Subject: Small underwater inspection vehicle for our hire fleet

Hello,

We hire out inspection equipment to harbour crews, fish farms and dam operators. We need a small remotely operated underwater vehicle on a tether, with a colour camera and its own lights. We would take 80 a year. Hirers are rarely trained pilots, so it should hold depth and heading by itself. It will be dropped on quays, dragged over stones and seldom treated kindly.

It must work at 150 m, sealed to IP68 at that depth, in salt and fresh water up to 30 °C, and sit on deck between -5 and 45 °C. It should make 1 m/s in still water. The camera should look at least 45 degrees up and down. If the power fails, it must come up by itself. Crews move between sea and lake, so they must be able to trim it at the waterside with one hand tool.

It has to work with what we own. Our consoles supply isolated 180 V DC, at most 185 W measured at the console. Our drums carry 200 m of 4 mm tether with two 0.34 mm² power cores, one 0.08 mm² signal pair for video and commands, and aramid for strength. People haul the vehicle out by the tether, so allow for a 300 N snatch. Anything that sticks out will take knocks of 100 N.

Our transport cases have 350 x 220 x 230 mm of room for the vehicle, which should weigh no more than 3.5 kg. Our depot must be able to change a thruster, lamp or camera with hand tools and without cutting a cable.

We aim to pay 4,500 euros per vehicle, without console and tether, with any tooling recovered in the first year.

Regards,
Fleet purchasing

**Design reasoning**

**What 150 m and a hire depot ask for**

At 150 m the sea presses with 1025 x 9.81 x 150 = 1.5 MPa. Every dry wall must stand that. The other loads are a 300 N snatch on the tether and 100 N knocks. Untrained hirers and a depot with hand tools push me towards few moving seals and units that unplug.

**Three propellers, and no shaft through a wall**

Two horizontal thrusters, 137 mm apart, drive and steer. One vertical thruster sits amidships. If it stood 80 mm off the middle, its 12 N would tip the vehicle with 0.96 N m. With the lift an estimated 30 mm above the weight, the most that 3 kg can resist is 3 x 9.81 x 0.03 = 0.88 N m. So the middle belongs to this thruster, and the dry space splits into a camera housing ahead and an electronics hull behind.

A shaft with a lip seal is the cheap way to drive a propeller. Ordinary lip seals stand a few hundredths of a megapascal, not 1.5, and grit wears them. I use a magnetic coupling instead: a 10 mm ring magnet turns inside a closed cup, and a 14 mm bore ring turns outside it in the propeller's hub. Every thruster seal is then static. The cup is acetal because a metal wall would carry eddy currents. Its wall is just under 1 mm, at 1.5 x 6.5 / 0.95 = 10 MPa. The motor's seat backs the cup against the sea's 570 N.

**Torque and current**

The 46 mm propeller should give 12 N at 5,700 rpm for 0.06 N m, and its water-lubricated bushes take about 0.01. The bought outrunner is rated at 0.08 N m. The coupling slips at an estimated 0.2, above the motor's 0.11 peak.

Each thruster at full speed takes 0.07 x 597 = 42 W at the shaft and about 7 W of loss, or 2 A at 24 V. The controller shares 5.0 A among three, so the horizontal pair can run flat out but the vertical one cannot join them at full thrust.

With 0.7 A for all else, the 24 V side is limited to 5.7 A, or 137 W, and the converter loses up to 18 W. The drum's 400 m of copper has about 20.6 ohms at 20 °C, but 25 ohms if its own heat brings the wound drum to an estimated 75 °C. It then loses 25 W at 1.00 A, and the console sees 137 + 18 + 25 = 180 W.

**Dry rooms**

The hull has a 50 mm bore and a 1.5 mm wall of 6061 aluminium, stressed to 1.5 x 26.5 / 1.5 = 26.5 MPa. Every cable enters through its front cap. The can slides off the boards in one piece, and its O-rings cross no hole.

A thicker plastic wall would do for strength, but not for 22 W of heat. An aluminium tray carries that from converter and motor drivers to the wet cap. I estimate 72 °C at the converter's case in 30 °C water, still to be tested.

**Seeing up and down**

The camera tilts 50 degrees each way about the dome's centre. A micro servo drives it through 40 and 50 teeth. About 20 g, 10 mm off the axis, needs 0.002 N m; the drive is rated at 0.04. The dome is acrylic, 4.5 mm thick at the crown and 3 mm at its skirt, which lies close round the aluminium spigot. The compass sits under the camera, away from the power wiring.

**Lift above, ballast below**

Two 58 mm floats ride high and two 31 mm skids carry steel low, so pitch and roll need no control. A hollow float with a 1 mm skin would see 1.5 x 29 / 1 = 44 MPa, about all that ASA stands, and a thicker one still floods through one crack. I fill the tube with rigid foam that bears 3 MPa; the ASA is only a skin.

Each skid holds ten trim places behind one M4 screw. A nylon patch secures it, because thread lock would have to be renewed after each opening, dry and with time to cure. Exchanging a plastic disc for a steel slug adds 23 g in water. Three exchanges take the vehicle from lake to sea.

**A frame that weighs nothing in water**

Two 6 mm polypropylene plates stand 78 mm apart, joined by cross members whose tenons sit in blind mortises. The tenons carry knocks that screws in plastic would work loose under. Aluminium plates would be stiffer, but would need more foam and would corrode at every steel screw. The plates' round fronts guard the dome from the sides.

**Hauling by a 4 mm tether**

The tether's aramid is cast in a conical steel socket, which bears on a shoulder in an acetal block: 300 / 16 = 19 MPa. The block is bolted to the hull's cradle. The electrical plug above it has slack and carries no pull.

The five thruster and lamp cables and the camera's cable are potted at both ends and push into the hull with an O-ring. The cradle keeps the plugs in, and their connectors pass through the ports.

**Eighty a year**

A 10,000 euro mould adds 125 euros to each of the first year's vehicles, and this product would need many. So nothing is moulded:
- Frame members are routed from sheet, and the cross members are then drilled in jigs.
- Floats and skids start as sawn tube.
- Pressure parts are turned, any lugs are milled from a full flange, and wet aluminium is anodised.
- Ducts, propellers and lamp feet, whose shapes do not suit a lathe, are printed in nylon powder.
- Motors, magnets, bearings, servo, camera, converter and sensors are bought.

The three thrusters share nearly all their parts.

**Putting it together and taking it apart**

Cables are potted and leak-tested on the bench. Cross members, camera and vertical thruster go into the port plate, then the starboard plate closes the frame. Horizontal thrusters, skids with lamps, dome, hull and floats follow.

To change a horizontal thruster or lamp, the depot draws off the can, unplugs the lead, frees the cap from its cradle and pulls the plug. The camera comes out through the front with its fork once the dome is unscrewed. The vertical thruster is the awkward one: a float, both horizontal thrusters and a side plate come off first.

**Check against the brief**

- *Case:* met as drawn; 305 x 197 x 201 mm over collar, duct screws and floats, in your 350 x 220 x 230. Added lift must fit in what is left.
- *Mass:* not shown. The design mass is 3.0 kg of your 3.5, but the parts must be summed, with the added lift, and weighed.
- *150 m, IP68:* only the hull's tube and the cup are calculated. Dome, lamp windows, camera housing, pods and end walls must follow; then all is to be pressure-tested.
- *Water to 30 °C:* to be tested.
- *Deck at -5 to 45 °C:* missed with the power on, otherwise to be tested. The hull is cooled by water, so only short checks should be run in air. Left on, hull and lamps could burn a hand, so each needs a thermal cut-out. The hull's must stop the converter itself, which gives off heat even with the motors at rest. Where the sensors sit and at what heat they trip has to be worked out from a test in air at 45 °C.
- *1 m/s:* to be tested. Half the frontal outline, 0.02 m², at a drag coefficient of 1.2 needs 12 N of the pair's 24. Five metres of tether across the stream would take the rest.
- *View:* met, 50 degrees each way against your 45.
- *Depth and heading hold:* to be tested. The vertical coupling's magnets disturb the compass, and the gyro has to bridge that.
- *Rises by itself:* trimmed an estimated 45 g light, to be tested, but missed from 150 m. The tether's copper alone weighs 0.84 x 7.9 = 6.6 g/m in water, so 45 g carries only 7 m of slack. Will your crews haul in the slack as it rises? If not, half of the drum's 200 m can hang from it at the surface, and I must find at least 100 x 6.6 = 660 g of lift within your 3.5 kg. The vertical thruster would then spend 0.66 x 9.81 = 6.5 of its 12 N on staying down, so your tether must be weighed in water before I settle this.
- *Waterside trim:* met with one hex key, which travels in the case with three spare slugs. The sea lifts the vehicle's 3.05 litres by 3.05 x 25 = 76 g more than a lake, and three exchanges add 3 x 23 = 69 g. As the nylon patch wears with each opening, the depot must renew both rear skid screws between hires.
- *185 W:* not proven; 180 W on paper with the wound drum at an estimated 75 °C; to be measured at the console on a full, warm drum. If it is too much, the motors' shared limit must drop. A shared limit of 5.3 A for the motors would do at 20 °C, with 183 W, but would miss by about 1 W on a drum at 45 °C, where the copper has 22.6 ohms, and by about 5 W at 75 °C. The limit of 5.0 A takes 0.3 x 24 = 7.2 W off the 24 V side.
- *300 N snatch:* calculated in the socket's seat only; cradle and anchor bolts are still to be calculated, and the whole to be tested.
- *100 N knocks:* to be tested all round.
- *Drops and dragging:* open. From what height will it fall? The blow on dome, horn and ducts can then be worked out.
- *One signal pair:* to be tested over 200 m. Video and commands share it, and need an isolated receiver at the surface. Does your console have one?
- *Depot swaps:* met without cutting a cable, slowly for the vertical thruster.
- *Price:* not costed; that must be done against your 4,500 euros before release. Mould-free parts, common thrusters and bought drives serve it.

Some weak spots stay open. The dome stands 5 mm ahead of its guards, for the view. The vertical thruster's cable horn is only 29 mm off the ground and meets a stone first. Either needs a guard if it fails the knocks. There is no sideways thrust. There is no anode either, so the vehicle must be rinsed after each dive. Will your hirers do that? If not, each aluminium housing needs its own, as plastic parts them.

The model that follows lacks the thermal cut-outs and the added lift for 150 m, and both hold up its release.

design.py (build123d, millimetres) builds the pieces and their assembly, and ends with product, the parts list, where each made piece names the folder of its shop programs. Its other words: bodies: what moves as one, the first standing still; joins: how the copies of a body hold; joints: a tree, each at 0 in the pose drawn; couples: gears, screws, belts and cables; order: each copy with the way it comes from, and how far; show: about six seconds of the product at work; yearly: how many are made in a year; spec: the ratings, loads, sizes and flows of such a product; drives: what moves each axis; balances: it walks, flies, swims or balances; harnesses: wires and cables with their ends, holds and runs, cut to length. Part 1 of 3:

FILE: design.py
"""Tethered micro ROV for video inspection: three magnet-coupled thrusters, a tilting camera under a dome, two lamps."""
from math import acos, cos, degrees, atan2, hypot, pi, radians, sin, sqrt, tan

from build123d import *


# ---------------------------------------------------------------- Layout: x forward, y to port
SIDES = (-1, 1)  # starboard, port
THIRD_ANGLES = (0, 120, 240)
AXIS_Z = 92  # hull, camera and horizontal thrusters
PLATE_Y, PLATE_T = 39, 6  # inner face and thickness of the side plates
MEMBER_T = 10  # cross members
FLOAT_X, FLOAT_Y, FLOAT_Z, FLOAT_D, FLOAT_L = -113, 66, 172, 58, 218
SKID_X, SKID_Y, SKID_D, SKID_L = -45, 70, 31, 143
SKID_Z = SKID_D / 2
POD_X, POD_Y, POD_D, POD_L = -41, 68.5, 40, 68  # x: the tube's aft end
LIFT_X, LIFT_Z = 2, 117  # vertical thruster, z: the tube's upper end
DOME_X, DOME_R = 84, 31
LAMP_X, LAMP_Y, LAMP_Z, LAMP_D, LAMP_L = 94, 82, 45.5, 28, 26
LEG_XS, LEG_ANGLE, LEG_W, CROSSBAR_Z = (-27, 57), 48, 12, 41
YOKE_XS, HORN_ANGLE = (-42, 62), 20
SHELF_ZS = (67, LIFT_Z - MEMBER_T)
HULL_X, HULL_D, HULL_BORE, HULL_L = -73, 53, 50, 80  # x, length: of the dry room
BOOT_X, BOOT_Z, BOOT_L, BOOT_DROOP = -79, 49, 70, 11
# The tether is a star quad: two power cores of 1.16 side by side and a signal core of 0.77 in each gusset lay up to 2.35,
# under 0.25 of aramid (2 mm2, which breaks above 2 kN) and 0.55 of jacket.
CABLE_D, TETHER_D = 5, 4

# ---------------------------------------------------------------- Seals and ports
CORD, GROOVE_W, GROOVE_DEPTH = 2, 2.7, 1.5  # radial O-rings, squeezed 25%
SLIP = 0.1  # play of a spigot in its bore
RELIEF_W, RELIEF_UNDER = 1.6, 1.4  # behind threads of 1 mm pitch
PORT_D, PORT_SEAT_D, PORT_SEAT, PORT_RING = 8, 11.5, GROOVE_DEPTH, 6.5  # M8 x 1, tightened to 2 N m; the O-ring hugs the plug's neck
PORT_FLANGE_D, PORT_FLANGE, PORT_HEAD, PORT_THREAD, PORT_AF, PORT_HEX = 13, 2.5, 8, 7, 9, 5
PLUG_NECK = (PORT_D - 1.3, -RELIEF_W, RELIEF_W)
# A low-voltage cable's jacket ends on the floor of the potting cup. Its cores are etched; each is bared and tinned solid for 2 mm,
# staggered, and coated there with epoxy before it is drawn in. Polyurethane then fills cup and bore, so no water creeps along a cut cable.
POT_HEAD, POT_D, POT_DEPTH, CORE_BORE = 10, 6.5, 9, 4
# At the hull the leads end in plugs that are pushed in, not turned; their crimp housings pass the port.
PUSH_PORT, PUSH_LEAD_IN, PUSH_L, PUSH_FLANGE_D, PUSH_FLANGE, PUSH_HEAD_D = 10.5, 11.6, 12.5, 12.5, 2, 9
PUSH_CORD, PUSH_GROOVE = 1.5, (8.2, -6, 2)  # squeezed 23%
PUSH_PLUG = [(PUSH_PORT - 1, -PUSH_L), (PUSH_PORT - 0.06, 0.8 - PUSH_L), (PUSH_PORT - 0.06, 0), (PUSH_FLANGE_D, 0), (PUSH_FLANGE_D, PUSH_FLANGE - 0.2),
             (PUSH_HEAD_D, PUSH_FLANGE - 0.2), (PUSH_HEAD_D, POT_HEAD - 0.4), (PUSH_HEAD_D - 0.8, POT_HEAD)]
# The tether's plug is an insulator throughout, flame-treated for the resins. Each etched core ends in a solid pin that is set in epoxy,
# with its barrel in a well of its own under the polyurethane; the sea presses it on to its shoulder.
TETHER_POT_D, TETHER_POT_DEPTH, CONTACT_R, CONTACT_ANGLES = 6, 13, 2, (0, 180, 90, 270)  # power pair, then signal pair
CONTACT_D, CONTACT_L, CONTACT_HOLE, BARREL_D, BARREL_L = 1.02, 8, 1.1, 1.7, 5  # size 20 turned pin
CONTACT_SEAT = POT_HEAD - TETHER_POT_DEPTH - BARREL_L
GLAND_HEAD, GLAND_THREAD = 20, 5  # the camera's gland reaches through the side plate
PILOT_D, PILOT_DEPTH = 2.2, 12  # for ST2.9 tapping screws
TIE_HOLE, TIE_PITCH, SHELF_TIE_Y, HORN_TIE_Y, HORN_TIE_Z = 3.4, 7, 32, 28.5, 61  # holes for cable ties

# ---------------------------------------------------------------- Frame: corners are (x, z, radius)
CHEEK_X, CHEEK_R = 110, 25
PLATE_LOW, PLATE_HIGH = AXIS_Z - CHEEK_R, AXIS_Z + CHEEK_R
LEDGE_Z, RAIL_Z, PLATE_TOP = 52, 143, 152
PLATE_OUTLINE = [(-58, PLATE_LOW, 3), (-43, PLATE_LOW, 2), (-41, LEDGE_Z, 3), (-21, LEDGE_Z, 2), (-19, PLATE_LOW, 2),
                 (14, PLATE_LOW, 2), (17, 58.5, 3), (27, 58.5, 3), (30, PLATE_LOW, 2),
                 (48, PLATE_LOW, 2), (51, LEDGE_Z, 2), (64, LEDGE_Z, 3), (72, PLATE_LOW, 2),
                 (CHEEK_X, PLATE_LOW, CHEEK_R - 0.5), (CHEEK_X, PLATE_HIGH, CHEEK_R - 0.5),
                 (76, PLATE_HIGH, 2), (67, 140, 3), (70, 144, 3), (70, PLATE_TOP, 1), (-66, PLATE_TOP, 3), (-51, PLATE_HIGH, 2), (-58, PLATE_HIGH, 3),
                 (-63, AXIS_Z + 11, 5), (-63, AXIS_Z - 11, 5)]
PLATE_WINDOWS = [[(-56, RAIL_Z, 1.7), (-46.5, RAIL_Z, 1.7), (-44.5, PLATE_HIGH, 1.7)],
                 [(-38, RAIL_Z, 1.7), (-29.5, RAIL_Z, 1.7), (-37, 130, 1.7)],
                 [(-22, RAIL_Z, 2), (43, RAIL_Z, 2), (43, PLATE_HIGH, 2), (30, PLATE_HIGH, 2), (27, 125.5, 3), (17, 125.5, 3),
                  (14, PLATE_HIGH, 2), (-30, PLATE_HIGH, 2), (-32, 126, 3)],
                 [(48, RAIL_Z, 2), (56, RAIL_Z, 2), (66.5, PLATE_HIGH, 2), (48, PLATE_HIGH, 2)],
                 [(-25, 81, 8), (11, 81, 8), (11, 103, 8), (-25, 103, 8)]]  # the last lies behind the pod
LEG_SCREW_ZS, YOKE_SCREW_ZS = (56, 66.5), (139, 147.5)
SHELF_SCREW, HULL_SCREW = 6.5, 15  # each side of the member's middle
TENON_L, TENON_NOTCH, MORTISE_PLAY, DOG_BONE = 2.5, 2.2, 0.2, 3.4  # each cross member sits in a blind mortise of each plate
LEG_TENON, YOKE_TENON, HULL_TENON, CRADLE_TENON, SHELF_W = (LEG_SCREW_ZS[1], 7), (148.5, 7), (0, 16), (13.5, 9), 22  # middle, width
CRADLE_X, CRADLE_T, CRADLE_SCREWS = 61, 20, (10, 25)  # camera cradle: middle, thickness, pitch of its screws
CRADLE_R, CRADLE_FOOT = 35, 38
GLAND_X, VENT_X = 64, 44
GLAND_NOTCH = (CRADLE_T - 2 * (GLAND_X - CRADLE_X), PORT_FLANGE_D + 1, 11)  # length, width, depth
SADDLE_BOLT, SADDLE_FOOT = 28, 4
SADDLE_ZS = (-MEMBER_T, -POD_L)  # along the pod
SADDLE_BACK = POD_Y - PLATE_Y - PLATE_T
ANCHOR_T, ANCHOR_BOLT_Y, ANCHOR_BOLT_Z, ANCHOR_GRIP, BOOT_THREAD, TETHER_SLOT = 30, 10, 52, 14, 7, 6
STOP_D, STOP_L, STOP_START = 10, 20, BOOT_THREAD + 1  # the socket for the tether's aramid
STOP = [(STOP_D - 0.8, 0), (STOP_D - 0.2, 0.3), (STOP_D - 0.2, STOP_L)]
STOP_BORE = [(5, 0), (5, 3), (8, STOP_L - 3), (8, STOP_L)]
STOP_POCKET_Z, STOP_POCKET = 53.6, (12, 7.7)  # in the hull cradle: diameter, depth

# ---------------------------------------------------------------- Floats and skids: outlines are (diameter, z, arc radius)
FLOAT_WALL, BOSS_D, BOSS_L, BOSS_PROUD, HORN_R = 1, 12, 26, 2, 43.5
FLOAT_SPIGOT, FLOAT_LAP, FLOAT_HOLLOW = FLOAT_D - 2 * FLOAT_WALL - 0.2, 10, 52  # glue line of 0.1
FLOAT_PLUG = [(FLOAT_SPIGOT - 1, -FLOAT_LAP), (FLOAT_SPIGOT, 1 - FLOAT_LAP), (FLOAT_SPIGOT, 0), (FLOAT_D, 0)]
FLOAT_NOSE = [*FLOAT_PLUG, (FLOAT_D, 4), (0, 4 + FLOAT_D / 2, FLOAT_D / 2)]
FLOAT_NOSE_BORE = [(FLOAT_HOLLOW, -FLOAT_LAP), (FLOAT_HOLLOW, 0), (20, 12)]
FLOAT_TAIL = [*FLOAT_PLUG, (FLOAT_D, 1), (0, 10, 50)]
FLOAT_TAIL_BORE = [(FLOAT_HOLLOW, -FLOAT_LAP), (FLOAT_HOLLOW, -0.5), (20, 6)]
FLOAT_CORE = [*[(d - 0.2, 0.1 - z) for d, z in reversed(FLOAT_TAIL_BORE)], (FLOAT_SPIGOT, FLOAT_LAP + 0.1),
              (FLOAT_SPIGOT, FLOAT_L - FLOAT_LAP - 0.1), *[(d - 0.2, FLOAT_L + z - 0.1) for d, z in FLOAT_NOSE_BORE]]
BOSS_HOLE = (16, 14)  # depths of drill and M4 thread
FLOAT_BOSS = [(BOSS_D - 1.1, -BOSS_L), (BOSS_D - SLIP, 0.5 - BOSS_L), (BOSS_D - SLIP, 0)]
SKID_BORE, SKID_TAIL_L, SKID_NOSE_L, SLUG_L, BOW_SLUGS = 26, 26, 17, 6.5, 2
SKID_CORE = SKID_BORE - 0.3
# One screw frees the skid's tail and the trim stack behind it. A slug in place of a disc adds 23 g; the sea takes three more than fresh water.
TRIM_PLACES, TRIM_SLUGS = 10, (9,)  # the slugs' places, from aft, as trimmed for fresh water: 45 g light
SPACER_Z = SKID_TAIL_L + TRIM_PLACES * SLUG_L
SPACER_L = SKID_L - SPACER_Z - SKID_NOSE_L - BOW_SLUGS * SLUG_L
SLUG_ZS = [SPACER_Z + SPACER_L + k * SLUG_L for k in range(BOW_SLUGS)] + [SKID_TAIL_L + k * SLUG_L for k in TRIM_SLUGS]
DISC_ZS = [SKID_TAIL_L + k * SLUG_L for k in range(TRIM_PLACES) if k not in TRIM_SLUGS]
INSERT_D, INSERT_L, INSERT_SUNK = 5, 8, 0.2  # M4, in the legs
SKID_SCREW_SEAT = 2  # below the skid's axis
FOOT_SCREWS, FOOT_T = ((86, 0), (94, 0), (90.5, 22)), 6  # x, degrees up from the leg's line


def skid_plug(length):
    return [(SKID_CORE - 2, -length), (SKID_CORE, 1 - length), (SKID_CORE, 0), (SKID_D, 0), (SKID_D, 0.8), (0, 0.8 + SKID_D / 2, SKID_D / 2)]


def skid_filling(length):
    return [(SKID_CORE - 1, 0), (SKID_CORE, 0.5), (SKID_CORE, length - 0.7), (SKID_CORE - 1, length - 0.2)]


# ---------------------------------------------------------------- Thruster: z runs from the tube's aft end to the propeller
POD_BORE = 37
POD_SPIGOT = POD_BORE - SLIP
ROD_D, ROD_R, ROD_L, ROD_HOLE, LUG_R = 2.5, 23, 82, 2.7, 3.3
NOSE_D, NOSE_T, NOSE_H, NOSE_GROOVE = 41, 4, 8, 2
NOSE = [(15, -NOSE_H), (38, -NOSE_T), (NOSE_D, -NOSE_T), (NOSE_D, 0), (POD_SPIGOT, 0), (POD_SPIGOT, 6.2), (POD_BORE - 1, 7)]
NOSE_BORE = [(29, -1), (29, 7)]
# The vertical thruster's cable leaves sideways, from a half-round horn that stands 5.5 lower and meets a stone first.
EXIT_HORN_D, EXIT_HORN_H, EXIT_Z, EXIT_TURN = 32, 20, -12, 120
EXIT_WELL = ((0, -10, NOSE_BORE[0][1]), (0, 0, -1), 8.5, 16)  # the cores turn up into the pod here
LIFT_NOSE = [(EXIT_HORN_D - 3, -EXIT_HORN_H), (EXIT_HORN_D, 1.5 - EXIT_HORN_H), (EXIT_HORN_D, -NOSE_T), *NOSE[2:]]
TAIL_D, TAIL_T, TAIL_SPIGOT, TAIL_GROOVE, NECK_D, NECK_END = 42, 5, 13, -7, 20, 34.5
# The tie rods are studs. Two jammed nuts drive the short thread into the tail's lug, in high-strength thread lock, until it bottoms on its
# run-out. The long thread then stands 5 out of the nose, and 2.2 beyond its nut's nylon ring.
ROD_STUD_END, ROD_NUT_END = TAIL_T, 9
HUB_Z, HUB_JOURNAL, TAIL_END = 35.5, 16, 38.7  # the hub's mouth runs on the neck's hard-anodised end, with 0.15 of play
COLLAR_D, COLLAR_Z, COLLAR_RAMP = 22, 27, 4  # in the duct's mouth the neck swells to the hub's size, for the spokes' threads
TAIL_WAIST = [(38, TAIL_T), (NECK_D, 10), (NECK_D, COLLAR_Z - COLLAR_RAMP), (COLLAR_D, COLLAR_Z)]
TAIL = [(POD_BORE - 1, -TAIL_SPIGOT), (POD_SPIGOT, 0.8 - TAIL_SPIGOT), (POD_SPIGOT, 0), (TAIL_D, 0), (TAIL_D, TAIL_T),
        *TAIL_WAIST, (COLLAR_D, NECK_END - 0.5), (COLLAR_D - 1, NECK_END),
        (HUB_JOURNAL - 0.15, NECK_END), (HUB_JOURNAL - 0.15, TAIL_END - 0.3), (HUB_JOURNAL - 0.75, TAIL_END)]
SEAT_THREAD, SEAT_PILOT, SEAT_PILOT_L, CUP_BASE_D, CUP_D, CUP_BORE, CUP_GROOVE = 28, 29, 2, 22, 13, 11, 0  # M28 x 1
CUP_START, CUP_FLOOR, CUP_END = -2.7, 54.5, 61.5
TAIL_THREAD_Z = SEAT_PILOT_L + 0.4 - TAIL_SPIGOT
TAIL_BORE = [(SEAT_PILOT + 0.8, -TAIL_SPIGOT), (SEAT_PILOT, 0.4 - TAIL_SPIGOT), (SEAT_PILOT, TAIL_THREAD_Z), (SEAT_THREAD, TAIL_THREAD_Z),
             (SEAT_THREAD, -2.5), (CUP_BASE_D + 1, -2.5), (CUP_BASE_D, -1.3), (CUP_BASE_D, TAIL_T),
             (CUP_D + 1, TAIL_T), (CUP_D, TAIL_T + 0.5), (CUP_D, TAIL_END)]
TAIL_RELIEF = (SEAT_THREAD + 0.4, -4.5, 2)
CUP = [(CUP_BASE_D - SLIP, CUP_START), (CUP_BASE_D - SLIP, TAIL_T - 0.5), (CUP_BASE_D - 1, TAIL_T), (CUP_D - 0.06, TAIL_T),
       (CUP_D - 0.06, CUP_FLOOR + 1.5), (9, CUP_END - 3), (9, CUP_END)]
CUP_INSIDE = [(CUP_BORE + 1, CUP_START), (CUP_BORE + 0.03, CUP_START + 1), (CUP_BORE + 0.03, CUP_FLOOR)]  # the 685 bearing slides in it
MOTOR_Z, MOTOR_D, MOTOR_L, MOTOR_SHAFT, MOTOR_SCREWS, MOTOR_BOSS = -15, 28, 36, 3, 19, 10  # 28 mm outrunner, M3 at 19
MOTOR_BASE, MOTOR_THREAD, STATOR_D, STATOR_L, MOTOR_LEAD_R = 8, 5, 22, 17, 17
MOTOR_SHAFT_L, MOTOR_FLAT_L, SET_SCREW_Z = 20, 12, 1  # the set screw stands 4 from the shaft's end, wholly on its flat
GUARD_D, GUARD_BORE, GUARD_L, GUARD_SEAT = 31, 29, 38.5, 3
SEAT_END, SEAT_SINK, SEAT_FLATS = CUP_START, 6, 34  # the seat backs the cup, and takes the sea's 570 N off it
SEAT = [(POD_BORE - 1.4, MOTOR_Z - GUARD_SEAT), (POD_BORE - 0.4, MOTOR_Z - GUARD_SEAT + 0.5), (POD_BORE - 0.4, -TAIL_SPIGOT),
        (SEAT_PILOT - 0.04, -TAIL_SPIGOT), (SEAT_PILOT - 0.04, SEAT_PILOT_L - TAIL_SPIGOT), (SEAT_THREAD, SEAT_PILOT_L - TAIL_SPIGOT),
        (SEAT_THREAD, SEAT_END - 0.7), (SEAT_THREAD - 1.4, SEAT_END)]
SEAT_RELIEF = (SEAT_THREAD - RELIEF_UNDER, SEAT_PILOT_L - TAIL_SPIGOT, RELIEF_W)
SEAT_RECESS = [(GUARD_D + 0.3, MOTOR_Z - GUARD_SEAT), (GUARD_D + 0.3, MOTOR_Z)]
BEARING_Z, MAGNET_Z, MAGNET_L, MAGNET_D, HUB_START = 32.5, 39.5, 14, 19, -8
HUB_DEPTH = MOTOR_Z + MOTOR_SHAFT_L - HUB_START  # the bore's flat floor stops on the motor's shaft, with the collar 1.2 clear of the seat
JOURNAL = 5.005  # k5, for the 685 bearing
ROTOR = [(8.4, HUB_START), (9, HUB_START + 0.3), (9, -1.5), (10, -1.5), (10, 4.5), (6.5, 7.5), (6.5, BEARING_Z), (JOURNAL, BEARING_Z),
         (JOURNAL, MAGNET_Z - 0.5), (4.6, MAGNET_Z), (3.92, MAGNET_Z), (3.92, MAGNET_Z + MAGNET_L - 0.3), (3.3, MAGNET_Z + MAGNET_L)]
STEM_D, STEM_DEPTH, BUSH_Z, BUSH_D, BUSH_END, CLIP_Z = 4, 5.5, 62.5, 8, 69.5, 70.5
STEM = [(3.5, CUP_END - 5), (STEM_D + 0.09, CUP_END - 4.5), (STEM_D + 0.09, CUP_END), (7.5, CUP_END), (7.5, BUSH_Z - 0.2),
        (STEM_D - 0.06, BUSH_Z - 0.2), (STEM_D - 0.06, CLIP_Z + 1.7), (3.3, CLIP_Z + 2)]  # knurled where it is pressed in
CLIP_GROOVE = (3.2, CLIP_Z, 0.65)  # DIN 6799
BUSH = [(9.8, BUSH_Z), (9.8, BUSH_Z + 1), (BUSH_D, BUSH_Z + 1), (BUSH_D, BUSH_END - 0.5), (BUSH_D - 0.6, BUSH_END)]
BUSH_BORE = [(STEM_D, BUSH_Z), (STEM_D, BUSH_END)]
HUB_BUSH = [(MAGNET_D, HUB_Z), (MAGNET_D, MAGNET_Z)]
HUB_BUSH_BORE = [(HUB_JOURNAL + 0.6, HUB_Z), (HUB_JOURNAL, HUB_Z + 0.3), (HUB_JOURNAL, MAGNET_Z)]
HUB = [(COLLAR_D, HUB_Z), (COLLAR_D, CUP_FLOOR + 2), (12, BUSH_END - 0.2, 22)]
POTTED = 0.3  # both bushes and the magnet are set in epoxy on one mandrel, so they run true in the printed hub
HUB_BORE = [(MAGNET_D + POTTED, HUB_Z), (MAGNET_D + POTTED, MAGNET_Z + MAGNET_L), (14.4, MAGNET_Z + MAGNET_L), (14.4, CUP_FLOOR + 2.5),
            (10.6, CUP_END - 2), (10.6, BUSH_Z + 1), (BUSH_D + POTTED, BUSH_Z + 1), (BUSH_D + POTTED, BUSH_END)]
PROP_D, PROP_PITCH, PROP_Z, BLADES = 46, 50, 50, 3  # 12 N at 5700 rpm for 0.06 N m, and 0.01 in the bushes; the pair gives about 1.4 m/s
BLADE = [(9, 9, 2), (14, 8.5, 1.7), (19, 8, 1.4), (23.5, 6.5, 1.1)]  # radius, chord, thickness
DUCT_Z, DUCT_END, THROAT_D = 27, 67, 47.5
# Each duct screw clamps a steel spoke on a flat of the neck, and no plastic. Its tip stops 1.3 short of the cup, 0.7 with all tolerances against it.
SPOKE_Z, SPOKE_D, SPOKE_BORE, SPOKE_L, SPOKE_FOOT = 31, 4, 2.7, 17, 10.75
SPOKE_SEAT, SPOKE_BOSS_D, SPOKE_BOSS_L = SPOKE_FOOT + SPOKE_L, 7.2, 7
SPOKE = [(SPOKE_D - 0.3, 0), (SPOKE_D - 0.02, 0.4), (SPOKE_D - 0.02, SPOKE_L)]
DUCT = [(57.4, DUCT_Z), (59, DUCT_Z + 1.4, 1.7), (59, DUCT_Z + 7), (52, DUCT_END)]
DUCT_BORE = [(54.6, DUCT_Z), (THROAT_D, DUCT_Z + 9, -13.5), (THROAT_D, DUCT_END - 10), (48.8, DUCT_END)]
SLEEVE_D, SLEEVE_WALL = 5, 1
SLEEVE_L = SHELF_ZS[0] - (LIFT_Z - POD_L) - 0.2

# ---------------------------------------------------------------- Electronics hull: z runs aft
CAP_T, HULL_SPIGOT, HULL_GROOVES, CAP_RECESS = 15, 11, (-8.2, -4.3), 47.6
HULL_BOLT_R, HULL_LUG_R, HULL_LUG_T, HULL_LUG_BLEND = 30.5, 4, CAP_T - HULL_SPIGOT, 5.5
CAP_BOLT_ANGLES, CAN_BOLT_ANGLES = (0, 180), (40, 140, 220, 320)
CAP_LUG_ANGLES = sorted(CAP_BOLT_ANGLES + CAN_BOLT_ANGLES)
FRONT_CAP = [(HULL_D, -CAP_T), (HULL_D, -HULL_SPIGOT), (HULL_BORE - SLIP, -HULL_SPIGOT), (HULL_BORE - SLIP, -0.6), (HULL_BORE - 1, 0)]
CAP_BORE = [(CAP_RECESS, -CAP_T), (CAP_RECESS, PUSH_FLANGE - CAP_T)]  # the plugs' flanges lie here, and the cradle keeps them in
CAN_END, VENT_GUARD, VENT_POCKET = HULL_L + 5, PORT_HEAD + 1, 16  # a collar stands round the vent plug, and takes knocks from astern
CAN = [(HULL_D, -HULL_SPIGOT), (HULL_D, CAN_END - 2), (HULL_D - 4, CAN_END, 2), (30, CAN_END), (21, CAN_END + VENT_GUARD)]
CAN_BORE = [(HULL_BORE + 1.6, -HULL_SPIGOT), (HULL_BORE, 2.4 - HULL_SPIGOT), (HULL_BORE, HULL_L)]  # the O-rings cross no hole
PORT_R = 17
RING_PORTS = ("tether", "lift", "port", "port lamp", "depth", "starboard lamp", "starboard", "camera")  # from the top, over port
PORTS = {name: (PORT_R * sin(2 * pi * k / len(RING_PORTS)), PORT_R * cos(2 * pi * k / len(RING_PORTS))) for k, name in enumerate(RING_PORTS)}
CABLE_PORTS = ("starboard", "port", "lift", "starboard lamp", "port lamp", "camera", "tether")
TRAY_T, TRAY_TOP, TRAY_L, TRAY_W, TRAY_FOOT, TRAY_NECK = 6, 3, 68, 44, 24, 8  # its edges stand 2.8 off the bore
HEEL_L, HEEL_T = 10, 6  # doubles the tray's neck, which the ring of ports keeps narrow
EAR_Y, EAR_Z, EAR_W, EAR_T, EAR_TOP = 4, 6, 15, 4, 8.7
TRAY_SCREWS = [*[(side * EAR_Y, EAR_Z, EAR_T) for side in SIDES], (0, -EAR_Z, HEEL_L)]  # across, up, grip
EAR_HOLE = (9, 7.5)  # depths of drill and M3 thread
BOARD_T, BOARD_L, CONTROL_W, POWER_W, BOARD_HOLES = 1.6, 56, 44, 38, (49, 30)
BOARD_MID = TRAY_L - BOARD_L / 2  # aft of the front cap
CONVERTER, UPPER_SPACER, PAD = (38, 23, 8), 3, (16, 36)
CONVERTER_GAP = 1  # a soft pad of 1.5 fills it, squeezed 20 to 47% over the tolerances of spacers and converter
LOWER_SPACER = CONVERTER[2] + CONVERTER_GAP
CONTROL_Z, POWER_Z = TRAY_TOP + UPPER_SPACER, TRAY_TOP - TRAY_T - LOWER_SPACER

# ---------------------------------------------------------------- Camera: z, or x in the tilt unit, runs forward from the dome's centre
CAMERA_D, CAMERA_BORE, CAMERA_BACK, CAMERA_FLOOR, CAMERA_FLAT = 60, 48, -54, -47, 29
DOME_SKIRT, DOME_WALL, DOME_SEAL, DOME_THREAD, DOME_GROOVE = -12, 4.5, 56, 54, -10.4  # M54 x 1
DOME_GROOVE_DEPTH = 1.65  # squeezed 17% and greased, so that the dome turns by hand
CAMERA_SHOULDER = CRADLE_X + CRADLE_T / 2 - DOME_X
CAMERA_HOUSING = [(CAMERA_D - 8, CAMERA_BACK), (CAMERA_D - SLIP, CAMERA_BACK + 4), (CAMERA_D - SLIP, CAMERA_SHOULDER),
                  (2 * DOME_R, CAMERA_SHOULDER), (2 * DOME_R, DOME_SKIRT), (DOME_SEAL - SLIP, DOME_SKIRT), (DOME_SEAL - SLIP, -6),
                  (DOME_THREAD, -6), (DOME_THREAD, -0.7), (DOME_THREAD - 1.4, 0)]
CAMERA_HOUSING_BORE = [(CAMERA_BORE, CAMERA_FLOOR), (CAMERA_BORE, -0.5), (CAMERA_BORE + 1, 0)]
CAMERA_RELIEF = (DOME_THREAD - RELIEF_UNDER, -6, RELIEF_W)
DOME = [(2 * DOME_R, DOME_SKIRT), (2 * DOME_R, 0), (0, DOME_R, DOME_R)]
DOME_BORE = [(DOME_SEAL + 1, DOME_SKIRT), (DOME_SEAL, DOME_SKIRT + 1.2), (DOME_SEAL, -5.5), (DOME_THREAD, -5.5), (DOME_THREAD, 0)]
DOME_RELIEF = (DOME_THREAD + 0.4, 0, 2)
MODULE, TILT_TEETH, SERVO_TEETH, GEAR_T, BACKLASH, TILT_RANGE = 0.6, 50, 40, 3, 0.1, 50
SERVO_X = -MODULE * (TILT_TEETH + SERVO_TEETH) / 2
SERVO_SQUARE, SERVO_TAB_Y, SERVO_TAB_T, SERVO_SCREW_ZS, SERVO_SOCKET_Z = 3.5, 6, 1.2, (-7.5, 17.5), 2
TILT_W, TILT_H, TILT_T, CAMERA_SIDE, GEAR_SCREW_R, PIN_D = 29, 26, 8, 19, 8, 3
ARM_T, BUSH_FLANGE, TILT_BUSH_D, FORK_BASE, FORK_SCREWS = 3, 0.75, 4.5, 3, ((-8, 18), (-8, -18))
ARM_YS = (-(TILT_W / 2 + BUSH_FLANGE + 0.25), TILT_W / 2 + GEAR_T + BUSH_FLANGE + 0.25)  # inner faces
# The compass lies under the camera, 160 from the power wiring and 180 from the horizontal couplings, which give it 2 uT each. The vertical
# coupling's 19 uT cancel over each half turn; when it stops, the step is taken out against the gyro. The servo's magnet is a fixed offset.
POST_W, COMPASS_L, COMPASS_W, COMPASS_SCREW_XS, COMPASS_HOLE, COMPASS_SHELF_T = 7, 28, 12, (-4.5, 1), 2.4, 6
COMPASS_AT = Vector(-16, SERVO_TAB_Y - POST_W / 2, -16.5)

# ---------------------------------------------------------------- Lamp: z runs forward from its back
LAMP_FLANGE, LAMP_SEAL, LAMP_THREAD, LAMP_GROOVE, LAMP_FACE = 5.5, 24, 22, 6.7, 16  # M22 x 1
LAMP_RING_D, LENS_D, LENS_SUNK, LENS_T = 29, 20, 0.6, 4.5  # the base ring, and the lens within its rim
LAMP_BODY = [(LAMP_RING_D - 1.6, 0), (LAMP_RING_D, 0.8), (LAMP_RING_D, LAMP_FLANGE - 0.8), (LAMP_RING_D - 1.6, LAMP_FLANGE), (LAMP_SEAL - SLIP, LAMP_FLANGE),
             (LAMP_SEAL - SLIP, 10.5), (LAMP_THREAD, 10.5), (LAMP_THREAD, LAMP_FACE - 0.7), (LAMP_THREAD - 1.4, LAMP_FACE)]
LAMP_RELIEF = (LAMP_THREAD - RELIEF_UNDER, 10.5, RELIEF_W)
LAMP_GLASS = [(LAMP_D, LAMP_FLANGE), (LAMP_D, LAMP_L - 1.5), (LAMP_D - 3, LAMP_L, 1.5)]
LAMP_GLASS_BORE = [(LAMP_SEAL + 0.8, LAMP_FLANGE), (LAMP_SEAL, LAMP_FLANGE + 1), (LAMP_SEAL, 11), (LAMP_THREAD, 11),
                   (LAMP_THREAD, LAMP_FACE + 2), (LENS_D, LAMP_FACE + 2), (LENS_D, LAMP_L - LENS_SUNK - LENS_T)]
GLASS_RELIEF = (LAMP_THREAD + 0.4, LAMP_FACE, 2)
LED_BOARD_D, LED_SCREW_R, LAMP_SCREW_R, LAMP_SCREW_ANGLE = 20, 7.2, 10, 35


# ================================================================ Sketches and features that pieces share
def polar(r, angle):
    return r * cos(radians(angle)), r * sin(radians(angle))


def half_section(outline):
    """The face between the z axis and an outline of (diameter, z, radius of the arc that ends there)."""
    with BuildSketch(Plane.XZ) as sketch:
        with BuildLine():
            corners = [(0, outline[0][1]), *outline, (0, outline[-1][1]), (0, outline[0][1])]
            for a, b in zip(corners, corners[1:]):
                start, end = (a[0] / 2, a[1]), (b[0] / 2, b[1])
                if len(b) == 3:
                    RadiusArc(start, end, -b[2])
                elif start != end:
                    Line(start, end)
        make_face()
    return sketch.sketch


def rounded(corners):
    """A polygon of (x, y, corner radius)."""
    area = sum(a[0] * b[1] - a[1] * b[0] for a, b in zip(corners, corners[1:] + corners[:1]))
    with BuildSketch() as sketch:
        Polygon(*[c[:2] for c in (corners if area > 0 else corners[::-1])], align=None)
        for x, y, r in corners:
            if r:
                fillet(sketch.vertices().sort_by_distance((x, y, 0))[0], r)
    return sketch.sketch


def both_sides(corners):
    return corners + [(-x, y, r) for x, y, r in reversed(corners)]


def lugged(d, rod_r, lug_r, angles=THIRD_ANGLES, blend=4.5):
    """A round flange with lugs for tie rods or bolts, blended into it."""
    reach = d / 2 + blend
    spread = degrees(acos((reach ** 2 + rod_r ** 2 - (lug_r + blend) ** 2) / (2 * reach * rod_r)))
    with BuildSketch() as sketch:
        with BuildLine():
            for at, following in zip(angles, [*angles[1:], angles[0]]):
                lug, ends = Vector(polar(rod_r, at)), []
                for side in SIDES:
                    ends.append(lug + (Vector(polar(reach, at + side * spread)) - lug).normalized() * lug_r)
                    RadiusArc(polar(d / 2, at + side * spread), ends[-1], -side * blend)
                ThreePointArc(ends[0], polar(rod_r + lug_r, at), ends[1])
                RadiusArc(polar(d / 2, at + spread), polar(d / 2, following - spread), -d / 2)
        make_face()
    return sketch.sketch


def hull_flange(angles):
    return lugged(HULL_D, HULL_BOLT_R, HULL_LUG_R, angles, HULL_LUG_BLEND)


def tenoned(outline, middle, width, shoulders=SIDES):
    """A cross member's outline with a tenon at each end; a round notch in each shoulder lets the cutter finish its cheek."""
    with BuildSketch() as sketch:
        add(outline)
        with Locations(*[(side * PLATE_Y, middle) for side in SIDES]):
            RectangleRounded(2 * TENON_L, width, 0.6)
        with Locations(*[(side * PLATE_Y, middle + up * (width / 2 + TENON_NOTCH)) for side in SIDES for up in shoulders]):
            Circle(TENON_NOTCH, mode=Mode.SUBTRACT)
    return sketch.sketch


def dog_bones(x, z, width, height):
    """The drilled corners of a mortise."""
    inset = 0.3 * DOG_BONE
    return [(x + a * (width / 2 - inset), z + b * (height / 2 - inset)) for a in SIDES for b in SIDES]


def gear_outline(teeth):
    """Involute teeth of 20 degrees, one of them on +x."""
    pitch_r = MODULE * teeth / 2
    base_r, root_r, tip_r = pitch_r * cos(radians(20)), pitch_r - 1.25 * MODULE, pitch_r + MODULE
    involute = lambda r: degrees(tan(acos(base_r / r)) - acos(base_r / r))
    half = lambda r: 90 / teeth - degrees(BACKLASH / 2 / pitch_r) + involute(pitch_r) - involute(max(r, base_r))
    radii = [root_r + (tip_r - root_r) * k / 4 for k in range(5)]
    with BuildSketch() as sketch:
        with BuildLine():
            for k in range(teeth):
                at = 360 * k / teeth
                for side in SIDES:
                    Spline(*[polar(r, at + side * half(r)) for r in radii])
                RadiusArc(polar(tip_r, at - half(tip_r)), polar(tip_r, at + half(tip_r)), -tip_r)
                RadiusArc(polar(root_r, at + half(root_r)), polar(root_r, at + 360 / teeth - half(root_r)), -root_r)
        make_face()
    return sketch.sketch


ON_BASE = (Align.CENTER, Align.CENTER, Align.MIN)


def turn(outline):
    revolve(half_section(outline), Axis.Z)


def bore(outline):
    revolve(half_section(outline), Axis.Z, mode=Mode.SUBTRACT)


def groove(root_d, z, width):
    """An outside groove from z upward."""
    with BuildSketch(Plane.XZ) as sketch:
        with Locations((root_d / 2, z)):
            Rectangle(4, width, align=(Align.MIN, Align.MIN))
    revolve(sketch.sketch, Axis.Z, mode=Mode.SUBTRACT)


def seal_groove(bore_d, z, depth=GROOVE_DEPTH):
    return bore_d - 2 * depth, z, GROOVE_W


def undercut(d, z, width):
    bore([(d, z), (d, z + width)])


def drill(at, along, d, depth, thread=None, thread_depth=None):
    """A hole from a point; a tapped one is drawn at its major diameter as deep as the thread."""
    with Locations(Plane(at, z_dir=along)):
        Cylinder(d / 2, depth, align=ON_BASE, mode=Mode.SUBTRACT)
        if thread:
            Cylinder(thread / 2, thread_depth or depth, align=ON_BASE, mode=Mode.SUBTRACT)


def port(at, along, depth):
    drill(at, along, PORT_D, depth)
    drill(at, along, PORT_SEAT_D, PORT_SEAT)


def sealed_tube(d, length):
    """A bore with a lead-in for O-rings at each end."""
    return [(d + 1.3, 0), (d, 1.8), (d, length - 1.8), (d + 1.3, length)]


def edge_pilots(places, depth=PILOT_DEPTH, edge=PLATE_Y):
    """Pilot holes in both edges of a cross member, at (height, depth in the sheet)."""
    return [((side * edge, y, z), (-side, 0, 0), PILOT_D, depth + edge - PLATE_Y) for side in SIDES for y, z in places]


def on_horn(u, v):
    """A point of the yoke: u from the float's axis along its screw, v across."""
    a = radians(HORN_ANGLE)
    return FLOAT_Y - u * cos(a) + v * sin(a), FLOAT_Z + u * sin(a) + v * cos(a)


def on_leg(z, v):
    """The point at height z on a line v outboard of the leg's middle."""
    a = radians(LEG_ANGLE)
    return SKID_Y - (z - SKID_Z) / tan(a) + v / sin(a), z


# Holes drilled in jigs: (at, along, drill, depth, thread, thread depth)
LEG_WAY = {side: Vector(-side * cos(radians(LEG_ANGLE)), sin(radians(LEG_ANGLE)), 0) for side in SIDES}
HORN_WAY = {side: Vector(side * cos(radians(HORN_ANGLE)), -sin(radians(HORN_ANGLE)), 0) for side in SIDES}
BOOT_WAY = Vector(*polar(1, BOOT_DROOP), 0)
CAP_X = HULL_X + CAP_T
TENON_Y, SHORT_PILOT = PLATE_Y + TENON_L, 10.7
LEG_HOLES = edge_pilots([(LEG_SCREW_ZS[0], MEMBER_T / 2)]) + edge_pilots([(LEG_SCREW_ZS[1], MEMBER_T / 2)], SHORT_PILOT, TENON_Y) + [
    (Vector(side * SKID_Y, SKID_Z, MEMBER_T / 2) + LEG_WAY[side] * 15, LEG_WAY[side], INSERT_D - 0.1, INSERT_L + 3) for side in SIDES]
YOKE_HOLES = edge_pilots([(YOKE_SCREW_ZS[0], MEMBER_T / 2)]) + edge_pilots([(YOKE_SCREW_ZS[1], MEMBER_T / 2)], edge=TENON_Y) + [
    (Vector(side * FLOAT_Y, FLOAT_Z, MEMBER_T / 2) - HORN_WAY[side] * HORN_R, HORN_WAY[side], 4.5, 15) for side in SIDES]
SHELF_HOLES = edge_pilots([(side * SHELF_SCREW, MEMBER_T / 2) for side in SIDES], edge=TENON_Y)
HULL_CRADLE_HOLES = edge_pilots([(side * HULL_SCREW, MEMBER_T / 2) for side in SIDES])
CAMERA_CRADLE_HOLES = edge_pilots([(a * CRADLE_SCREWS[1] / 2, (CRADLE_T + b * CRADLE_SCREWS[0]) / 2) for a in SIDES for b in SIDES], SHORT_PILOT, TENON_Y) + [
    ((0, -CRADLE_FOOT, GLAND_X - CRADLE_X + CRADLE_T / 2), (0, 1, 0), 3.3, 12, 4)]
BOOT_SEAT = Vector(BOOT_X, BOOT_Z, ANCHOR_T / 2)
BOOT_HOLE, STOP_HOLE = (BOOT_SEAT, BOOT_WAY, 6.8, STOP_START + 5, 8, STOP_START + 3), (BOOT_SEAT + BOOT_WAY * STOP_START, BOOT_WAY, STOP_D, STOP_L)
ANCHOR_BOLTS = [(CAP_X - ANCHOR_GRIP, ANCHOR_BOLT_Z, ANCHOR_T / 2 + side * ANCHOR_BOLT_Y) for side in SIDES]
SADDLE_HOLES = [((-SADDLE_BACK, side * SADDLE_BOLT, MEMBER_T / 2), (1, 0, 0), 3.4, SADDLE_FOOT + 2) for side in SIDES]
FLOAT_HOLES = [((FLOAT_D / 2, 0, x - FLOAT_X), (-1, 0, 0), BOSS_D, 6) for x in YOKE_XS]
CORE_HOLES = [((FLOAT_SPIGOT / 2, 0, x - FLOAT_X), (-1, 0, 0), BOSS_D, BOSS_L - BOSS_PROUD - FLOAT_WALL) for x in YOKE_XS]
# Both skids are drilled alike; the lamp's foot covers the spare hole.
FOOT_HOLES = sorted({(x - SKID_X, side * angle) for x, angle in FOOT_SCREWS for side in SIDES})
SKID_HOLES = [((side * SKID_D / 2, 0, x - SKID_X), (-side, 0, 0), d, 6) for x in LEG_XS for side, d in ((1, 4.5), (-1, 8))] + [
    ((*polar(SKID_D / 2, a), z), (*polar(-1, a), 0), 3.4, 6) for z, a in FOOT_HOLES]


def leg_screw_holes(z):
    return [((-SKID_BORE / 2, 0, z), (1, 0, 0), 4.5, SKID_BORE + 2), ((-SKID_BORE / 2, 0, z), (1, 0, 0), 8, SKID_BORE / 2 - SKID_SCREW_SEAT)]


SKID_TAIL_HOLES = leg_screw_holes(SKID_X - LEG_XS[0])
SPACER_HOLES = leg_screw_holes(LEG_XS[1] - SKID_X - SPACER_Z)
SKID_NOSE_HOLES = [((*polar(SKID_BORE / 2, a), z - SKID_L), (*polar(-1, a), 0), PILOT_D, 8.6) for z, a in FOOT_HOLES]
TRAY_HOLES = [((0, y, z), (-1, 0, 0), 3.4, grip + 1) for y, z, grip in TRAY_SCREWS]
SPOKE_HOLES = [((*polar(SPOKE_FOOT, a), SPOKE_Z), (*polar(-1, a), 0), 2.05, 7, 2.5) for a in THIRD_ANGLES]
DUCT_HOLES = [((*polar(SPOKE_SEAT, a), SPOKE_Z), (*polar(-1, a), 0), SPOKE_D, SPOKE_BOSS_L + 1) for a in THIRD_ANGLES]
ROTOR_HOLES = [((5, 0, SET_SCREW_Z), (-1, 0, 0), 2.5, 12, 3)]
CONTACT_HOLES = [hole for a in CONTACT_ANGLES for hole in (((*polar(CONTACT_R, a), CONTACT_SEAT + BARREL_L), (0, 0, -1), BARREL_D + SLIP, BARREL_L),
                                                           ((*polar(CONTACT_R, a), -PUSH_L), (0, 0, 1), CONTACT_HOLE, PUSH_L + CONTACT_SEAT))]
TILT_HOLES = [((side * TILT_W / 2, 0, TILT_T / 2), (-side, 0, 0), PIN_D - 0.04, 7) for side in SIDES] + [
    ((0, side * TILT_H / 2, TILT_T / 2), (0, -side, 0), 2.2, 5) for side in SIDES] + [
    ((TILT_W / 2, side * GEAR_SCREW_R, TILT_T / 2), (-1, 0, 0), 1.6, 8, 2) for side in SIDES]
LAMP_HOLES = [((*polar(LAMP_SCREW_R, side * LAMP_SCREW_ANGLE), 0), (0, 0, 1), 2.5, 5.6, 3, 4.8) for side in SIDES] + [
    ((*polar(-LED_SCREW_R, a), LAMP_FACE), (0, 0, -1), 1.6, 6.5, 2, 5.2) for a in THIRD_ANGLES]
FORK_HOLES = [((y, z, CAMERA_FLOOR), (0, 0, -1), 2.5, 5.3, 3, 3.8) for y, z in FORK_SCREWS]
SERVO_GEAR_HOLES = [polar(abs(SERVO_SCREW_ZS[0]) - 0.5, a - 180 / SERVO_TEETH) for a in (0, 90, 180, 270)]
PLATE_HOLES = ([(x, z) for x in LEG_XS for z in LEG_SCREW_ZS] + [(x, z) for x in YOKE_XS for z in YOKE_SCREW_ZS]
               + [(LIFT_X + side * SHELF_SCREW, z + MEMBER_T / 2) for z in SHELF_ZS for side in SIDES]
               + [(CAP_X + MEMBER_T / 2, AXIS_Z + side * HULL_SCREW) for side in SIDES]
               + [(CRADLE_X + a * CRADLE_SCREWS[0] / 2, AXIS_Z + b * CRADLE_SCREWS[1] / 2) for a in SIDES for b in SIDES])
RUN_OUT = 4  # of a mortise that is open to the plate's edge
MORTISES = [(x, z, width + MORTISE_PLAY, height + MORTISE_PLAY) for x, z, width, height in (
    *[(x, LEG_TENON[0], MEMBER_T, LEG_TENON[1]) for x in LEG_XS],
    *[(x, YOKE_TENON[0] + RUN_OUT / 2, MEMBER_T, YOKE_TENON[1] + RUN_OUT) for x in YOKE_XS],
    *[(LIFT_X, z + (MEMBER_T + up * RUN_OUT) / 2, SHELF_W, MEMBER_T + RUN_OUT) for up, z in zip(SIDES, SHELF_ZS)],
    (CAP_X + MEMBER_T / 2, AXIS_Z, MEMBER_T, HULL_TENON[1]),
    *[(CRADLE_X, AXIS_Z + up * CRADLE_TENON[0], CRADLE_T, CRADLE_TENON[1]) for up in SIDES])]
SADDLE_BOLTS = [(POD_X - z - MEMBER_T / 2, AXIS_Z + side * SADDLE_BOLT) for z in SADDLE_ZS for side in SIDES]


# ================================================================ Frame
def plate_blank():
    with BuildPart() as part:
        extrude(rounded(PLATE_OUTLINE), PLATE_T)
        for window in PLATE_WINDOWS:
            extrude(rounded(window), PLATE_T, mode=Mode.SUBTRACT)
        with Locations(*PLATE_HOLES, *SADDLE_BOLTS):
            Hole(3.4 / 2)
        with Locations((GLAND_X, AXIS_Z)):
            Hole((PUSH_FLANGE_D + 1) / 2)  # the camera lead's plug passes
    return part.part


def make_port_side_plate():
    with BuildPart() as part:
        add(plate_blank())
        with BuildSketch(Plane.XY.offset(PLATE_T)):
            for x, z, width, height in MORTISES:
                with Locations((x, z)):
                    Rectangle(width, height)
                with Locations(*dog_bones(x, z, width, height)):
                    Circle(DOG_BONE / 2)
        extrude(amount=-TENON_L, mode=Mode.SUBTRACT)
    return part.part


def make_starboard_side_plate():
    with BuildPart() as part:
        add(make_port_side_plate())
        mirror(about=Plane.YZ, mode=Mode.REPLACE)
    return part.part


def make_leg_frame():
    top = LEG_TENON[0] + LEG_TENON[1] / 2
    corners = [(*on_leg(CROSSBAR_Z - 5, -LEG_W / 2), 4), (*on_leg(SKID_Z, -LEG_W / 2), 0), (*on_leg(SKID_Z, LEG_W / 2), 0), (*on_leg(LEDGE_Z - 2.5, LEG_W / 2), 2),
               (PLATE_Y, LEDGE_Z - 2.5, 2.2), (PLATE_Y, top, 0), (28.5, top, 3), (24, top - 5, 4), (24, CROSSBAR_Z + 5, 4)]
    with BuildPart() as part:
        extrude(tenoned(rounded(both_sides(corners)), *LEG_TENON, [-1]), MEMBER_T)
        with Locations(*[(side * SKID_Y, SKID_Z) for side in SIDES]):
            Hole(SKID_D / 2)
        with Locations(*[(side * HORN_TIE_Y, HORN_TIE_Z) for side in SIDES]):
            Hole(TIE_HOLE / 2)
        for hole in LEG_HOLES:
            drill(*hole)
    return part.part


def make_float_yoke():  # between the floats
    corners = [(17, 152, 5), (24, 145, 5), (24, 135, 2), (PLATE_Y, 135, 1), (PLATE_Y, FLOAT_Z, 0), (*on_horn(20, 12), 0),
               (*on_horn(HORN_R, 12), 4), (*on_horn(HORN_R, -18), 5)]
    notch_floor = FLOAT_D / 2 + BOSS_PROUD + 0.3
    notch = [(*on_horn(u, v), r) for u, v, r in ((20, -8, 0), (notch_floor, -8, 2.2), (notch_floor, 8, 2.2), (20, 8, 0))]
    with BuildPart() as part:
        extrude(tenoned(rounded(both_sides(corners)), *YOKE_TENON), MEMBER_T)
        for side in SIDES:
            with Locations((side * FLOAT_Y, FLOAT_Z)):
                Hole(FLOAT_D / 2)
            extrude(rounded([(side * y, z, r) for y, z, r in notch]), MEMBER_T, mode=Mode.SUBTRACT)
        for hole in YOKE_HOLES:
            drill(*hole)
    return part.part


def ring_with_arms(r, height, blend, reach=PLATE_Y):
    """A ring's outside with an arm to each side plate."""
    with BuildSketch() as sketch:
        Circle(r)
        RectangleRounded(2 * reach, height, 1)
        fillet([v for v in sketch.vertices() if abs(hypot(v.X, v.Y) - r) < 0.01], blend)
    return sketch.sketch


def make_thruster_shelf():
    with BuildPart() as part:
        extrude(ring_with_arms(27, SHELF_W, 5, TENON_Y), MEMBER_T)
        Hole(POD_D / 2 + 0.15)
        with PolarLocations(ROD_R, 3):
            Hole(ROD_HOLE / 2)
        with PolarLocations(SHELF_TIE_Y, 2), GridLocations(TIE_PITCH, 0, 2, 1):
            Hole(TIE_HOLE / 2)
        for hole in SHELF_HOLES:
            drill(*hole)
    return part.part


def make_hull_cradle():  # its x points to starboard, its z aft; the web below takes the tether's pull
    slot, top, arm = TETHER_SLOT / 2, STOP_POCKET_Z - AXIS_Z + 3.5, 24.5
    corners = [(slot, top, 2.5), (slot, -48, 1), (17, -48, 4), (29, -arm, 5), (PLATE_Y, -arm, 1), (PLATE_Y, arm, 1), (20, arm, 5), (11, 30, 8)]
    with BuildPart() as part:
        extrude(tenoned(rounded(both_sides(corners)), *HULL_TENON), MEMBER_T)
        Hole(PORT_R + 0.5)
        for name, (y, z) in PORTS.items():  # notches for the plugs' heads; the teeth between them lie over their flanges
            with Locations((-y, z)):
                Hole(6 if name == "depth" else PUSH_HEAD_D / 2 + 0.2)
        with Locations(*[polar(HULL_BOLT_R, a) for a in CAP_LUG_ANGLES], *[(side * ANCHOR_BOLT_Y, ANCHOR_BOLT_Z - AXIS_Z) for side in SIDES]):
            Hole(3.4 / 2)
        drill((0, STOP_POCKET_Z - AXIS_Z, MEMBER_T), (0, 0, -1), *STOP_POCKET)
        for hole in HULL_CRADLE_HOLES:
            drill(*hole)
    return part.part


def make_camera_cradle():
    middle, width = CRADLE_TENON
    outline = ring_with_arms(CRADLE_R, 2 * middle + width, 5)
    for up in SIDES:
        outline = tenoned(outline, up * middle, width, [-up])
    with BuildPart() as part:
        with BuildSketch() as sketch:
            add(outline)
            with Locations((0, 5 - CRADLE_FOOT)):
                RectangleRounded(20, 10, 1.5)
            fillet([v for v in sketch.vertices() if abs(abs(v.X) - 10) < 0.01 and v.Y > -CRADLE_R], 3.2)
        extrude(amount=CRADLE_T)
        Hole(CAMERA_D / 2 + SLIP)
        with BuildSketch(Plane.YZ.offset(-PLATE_Y)):  # the gland slides into this notch, and clocks the housing
            with Locations((0, CRADLE_T)):
                SlotCenterToCenter(*GLAND_NOTCH[:2], rotation=90)
        extrude(amount=GLAND_NOTCH[2], mode=Mode.SUBTRACT)
        for hole in CAMERA_CRADLE_HOLES:
            drill(*hole)
    return part.part

def make_pod_saddle():
    foot, wing, half = SADDLE_FOOT - SADDLE_BACK, SADDLE_BOLT + 4, 23
    corners = [(-SADDLE_BACK, -wing, 0), (foot, -wing, 1.5), (foot, -half, 2.2), (-7.5, -half, 2),
               (-7.5, half, 2), (foot, half, 2.2), (foot, wing, 1.5), (-SADDLE_BACK, wing, 0)]
    with BuildPart() as part:
        extrude(rounded(corners), MEMBER_T)
        Hole(POD_D / 2)
        with Locations(polar(ROD_R, 120), polar(ROD_R, 240)):
            Hole(ROD_HOLE / 2)
        for hole in SADDLE_HOLES:
            drill(*hole)
    return part.part


def make_tether_anchor():
    face = [(BOOT_X - v * BOOT_WAY.Y, BOOT_Z + v * BOOT_WAY.X, 2) for v in (11, -8)]
    with BuildPart() as part:
        extrude(rounded([(CAP_X, 45, 0), (CAP_X, 62, 0), *face]), ANCHOR_T)
        drill(*BOOT_HOLE)
        drill(*STOP_HOLE)
        for seat in ANCHOR_BOLTS:
            drill(seat, (1, 0, 0), 3.4, ANCHOR_GRIP)
            drill(seat, (-1, 0, 0), 6, ANCHOR_GRIP)
    return part.part


def make_tether_stop():  # a rope socket; it bears on the shoulder in the anchor
    with BuildPart() as part:
        turn(STOP)
        bore(STOP_BORE)
    return part.part


def make_tether_cone():  # the aramid is drawn out through the jacket, broomed and cast in the socket, where the pull wedges it
    with BuildPart() as part:
        turn(STOP_BORE)
        Hole(TETHER_D / 2)
    return part.part


# ================================================================ Floats and skids
def make_float_tube():
    with BuildPart() as part:
        Cylinder(FLOAT_D / 2, FLOAT_L, align=ON_BASE)
        Hole(FLOAT_D / 2 - FLOAT_WALL)
        for hole in FLOAT_HOLES:
            drill(*hole)
    return part.part


def make_float_core():  # rigid closed-cell PVC foam, 150 kg/m3; it bears 3 MPa, twice the sea at 150 m, and the tube is only its skin
    with BuildPart() as part:
        turn(FLOAT_CORE)
        for hole in CORE_HOLES:
            drill(*hole)
    return part.part


def make_float_boss():  # bonded in skin and core
    with BuildPart() as part:
        turn(FLOAT_BOSS)
        drill((0, 0, 0), (0, 0, -1), 3.3, BOSS_HOLE[0], 4, BOSS_HOLE[1])
    return part.part


def make_float_nose():
    with BuildPart() as part:
        turn(FLOAT_NOSE)
        bore(FLOAT_NOSE_BORE)
    return part.part


def make_float_tail():
    with BuildPart() as part:
        turn(FLOAT_TAIL)
        bore(FLOAT_TAIL_BORE)
    return part.part


def make_skid_tube():
    with BuildPart() as part:
        Cylinder(SKID_D / 2, SKID_L, align=ON_BASE)
        Hole(SKID_BORE / 2)
        for hole in SKID_HOLES:
            drill(*hole)
    return part.part


def make_skid_nose():
    with BuildPart() as part:
        turn(skid_plug(SKID_NOSE_L))
        for hole in SKID_NOSE_HOLES:
            drill(*hole)
    return part.part


def make_skid_tail():
    with BuildPart() as part:
        turn(skid_plug(SKID_TAIL_L))
        for hole in SKID_TAIL_HOLES:
            drill(*hole)
    return part.part


def make_ballast_slug():
    with BuildPart() as part:
        turn(skid_filling(SLUG_L))
    return part.part


def make_trim_disc():  # fills the place of a slug
    return make_ballast_slug()


def make_ballast_spacer():
    with BuildPart() as part:
        turn(skid_filling(SPACER_L))
        for hole in SPACER_HOLES:
            drill(*hole)
    return part.part


# ================================================================ Thruster
def make_pod_tube():
    with BuildPart() as part:
        Cylinder(POD_D / 2, POD_L, align=ON_BASE)
        bore(sealed_tube(POD_BORE, POD_L))
    return part.part


def nose_cap(outline):
    with BuildPart() as part:
        turn(outline)
        extrude(lugged(NOSE_D, ROD_R, LUG_R), -NOSE_T)
        bore(NOSE_BORE)
        groove(*seal_groove(POD_BORE, NOSE_GROOVE))
        with PolarLocations(ROD_R, 3):
            Hole(ROD_HOLE / 2)
    return part.part


def make_pod_nose():
    with BuildPart() as part:
        add(nose_cap(NOSE))
        port((0, 0, -NOSE_H), (0, 0, 1), NOSE_H)
    return part.part


def make_lift_nose():
    with BuildPart() as part:
        add(nose_cap(LIFT_NOSE))
        with Locations((0, 0, -NOSE_T)):
            Box(NOSE_D, NOSE_D, EXIT_HORN_H, align=(Align.CENTER, Align.MIN, Align.MAX), mode=Mode.SUBTRACT)
        drill(*EXIT_WELL)
        port((0, 0, EXIT_Z), (0, -1, 0), -EXIT_WELL[0][1])
    return part.part


def make_pod_tail():
    with BuildPart() as part:
        turn(TAIL)
        extrude(lugged(TAIL_D, ROD_R, LUG_R), TAIL_T)
        bore(TAIL_BORE)
        undercut(*TAIL_RELIEF)
        groove(*seal_groove(POD_BORE, TAIL_GROOVE))
        with PolarLocations(ROD_R, 3):
            Hole(ROD_D / 2)
        with Locations((0, 0, COLLAR_Z - COLLAR_RAMP)), PolarLocations(SPOKE_FOOT, 3):  # flats for the spokes
            Box(2, COLLAR_D / 2, NECK_END, align=(Align.MIN, Align.CENTER, Align.MIN), mode=Mode.SUBTRACT)
        for hole in SPOKE_HOLES:
            drill(*hole)
    return part.part


def make_motor_seat():  # its pilot centres it in the tail, and a spanner takes its flats
    with BuildPart() as part:
        turn(SEAT)
        groove(*SEAT_RELIEF)
        bore(SEAT_RECESS)
        Hole(MOTOR_BOSS / 2)
        with Locations((0, 0, SEAT_END)), PolarLocations(MOTOR_SCREWS / 2, 2, 90):
            CounterBoreHole(3.4 / 2, 5.8 / 2, SEAT_SINK)
        Box(POD_D, SEAT_FLATS, POD_L, mode=Mode.INTERSECT)
    return part.part


def make_lead_guard():  # keeps the leads off the turning bell
    with BuildPart() as part:
        turn([(GUARD_D - 4, -GUARD_L), (GUARD_D, 2 - GUARD_L, 2), (GUARD_D, 0)])
        bore([(GUARD_BORE - 2, 1 - GUARD_L), (GUARD_BORE, 2 - GUARD_L, 1), (GUARD_BORE, 0)])
        with Locations((GUARD_D / 2, 0, 0)):
            Box(6, 7, 2 * MOTOR_BASE + 1, mode=Mode.SUBTRACT)
    return part.part


def make_rotor_shaft():
    with BuildPart() as part:
        turn(ROTOR)
        drill((0, 0, HUB_START), (0, 0, 1), MOTOR_SHAFT, HUB_DEPTH)
        for hole in ROTOR_HOLES:
            drill(*hole)
    return part.part


def make_barrier_cup():  # parts the dry magnet from the wet one
    with BuildPart() as part:
        turn(CUP)
        bore(CUP_INSIDE)
        groove(*seal_groove(CUP_BASE_D, CUP_GROOVE))
        drill((0, 0, CUP_END), (0, 0, -1), STEM_D, STEM_DEPTH)
    return part.part


def make_stem():
    with BuildPart() as part:
        turn(STEM)
        groove(*CLIP_GROOVE)
    return part.part


def make_stem_bush():  # runs in water
    with BuildPart() as part:
        turn(BUSH)
        bore(BUSH_BORE)
    return part.part


def make_hub_bush():  # runs in water
    with BuildPart() as part:
        turn(HUB_BUSH)
        bore(HUB_BUSH_BORE)
    return part.part


def make_right_propeller():
    with BuildPart() as blade:
        for r, chord, thickness in BLADE:
            with BuildSketch(Plane.YZ.offset(r)):
                Ellipse(chord / 2, thickness / 2, rotation=degrees(atan2(PROP_PITCH, 2 * pi * r)))
        loft()
        Cylinder(PROP_D / 2, PROP_D, rotation=(0, 0, 180), mode=Mode.INTERSECT)
    with BuildPart() as part:
        turn(HUB)
        with Locations((0, 0, PROP_Z)), PolarLocations(0, BLADES, 60):
            add(blade.part)
        bore(HUB_BORE)
    return part.part


def make_left_propeller():
    with BuildPart() as part:
        add(make_right_propeller())
        mirror(about=Plane.XZ, mode=Mode.REPLACE)
    return part.part
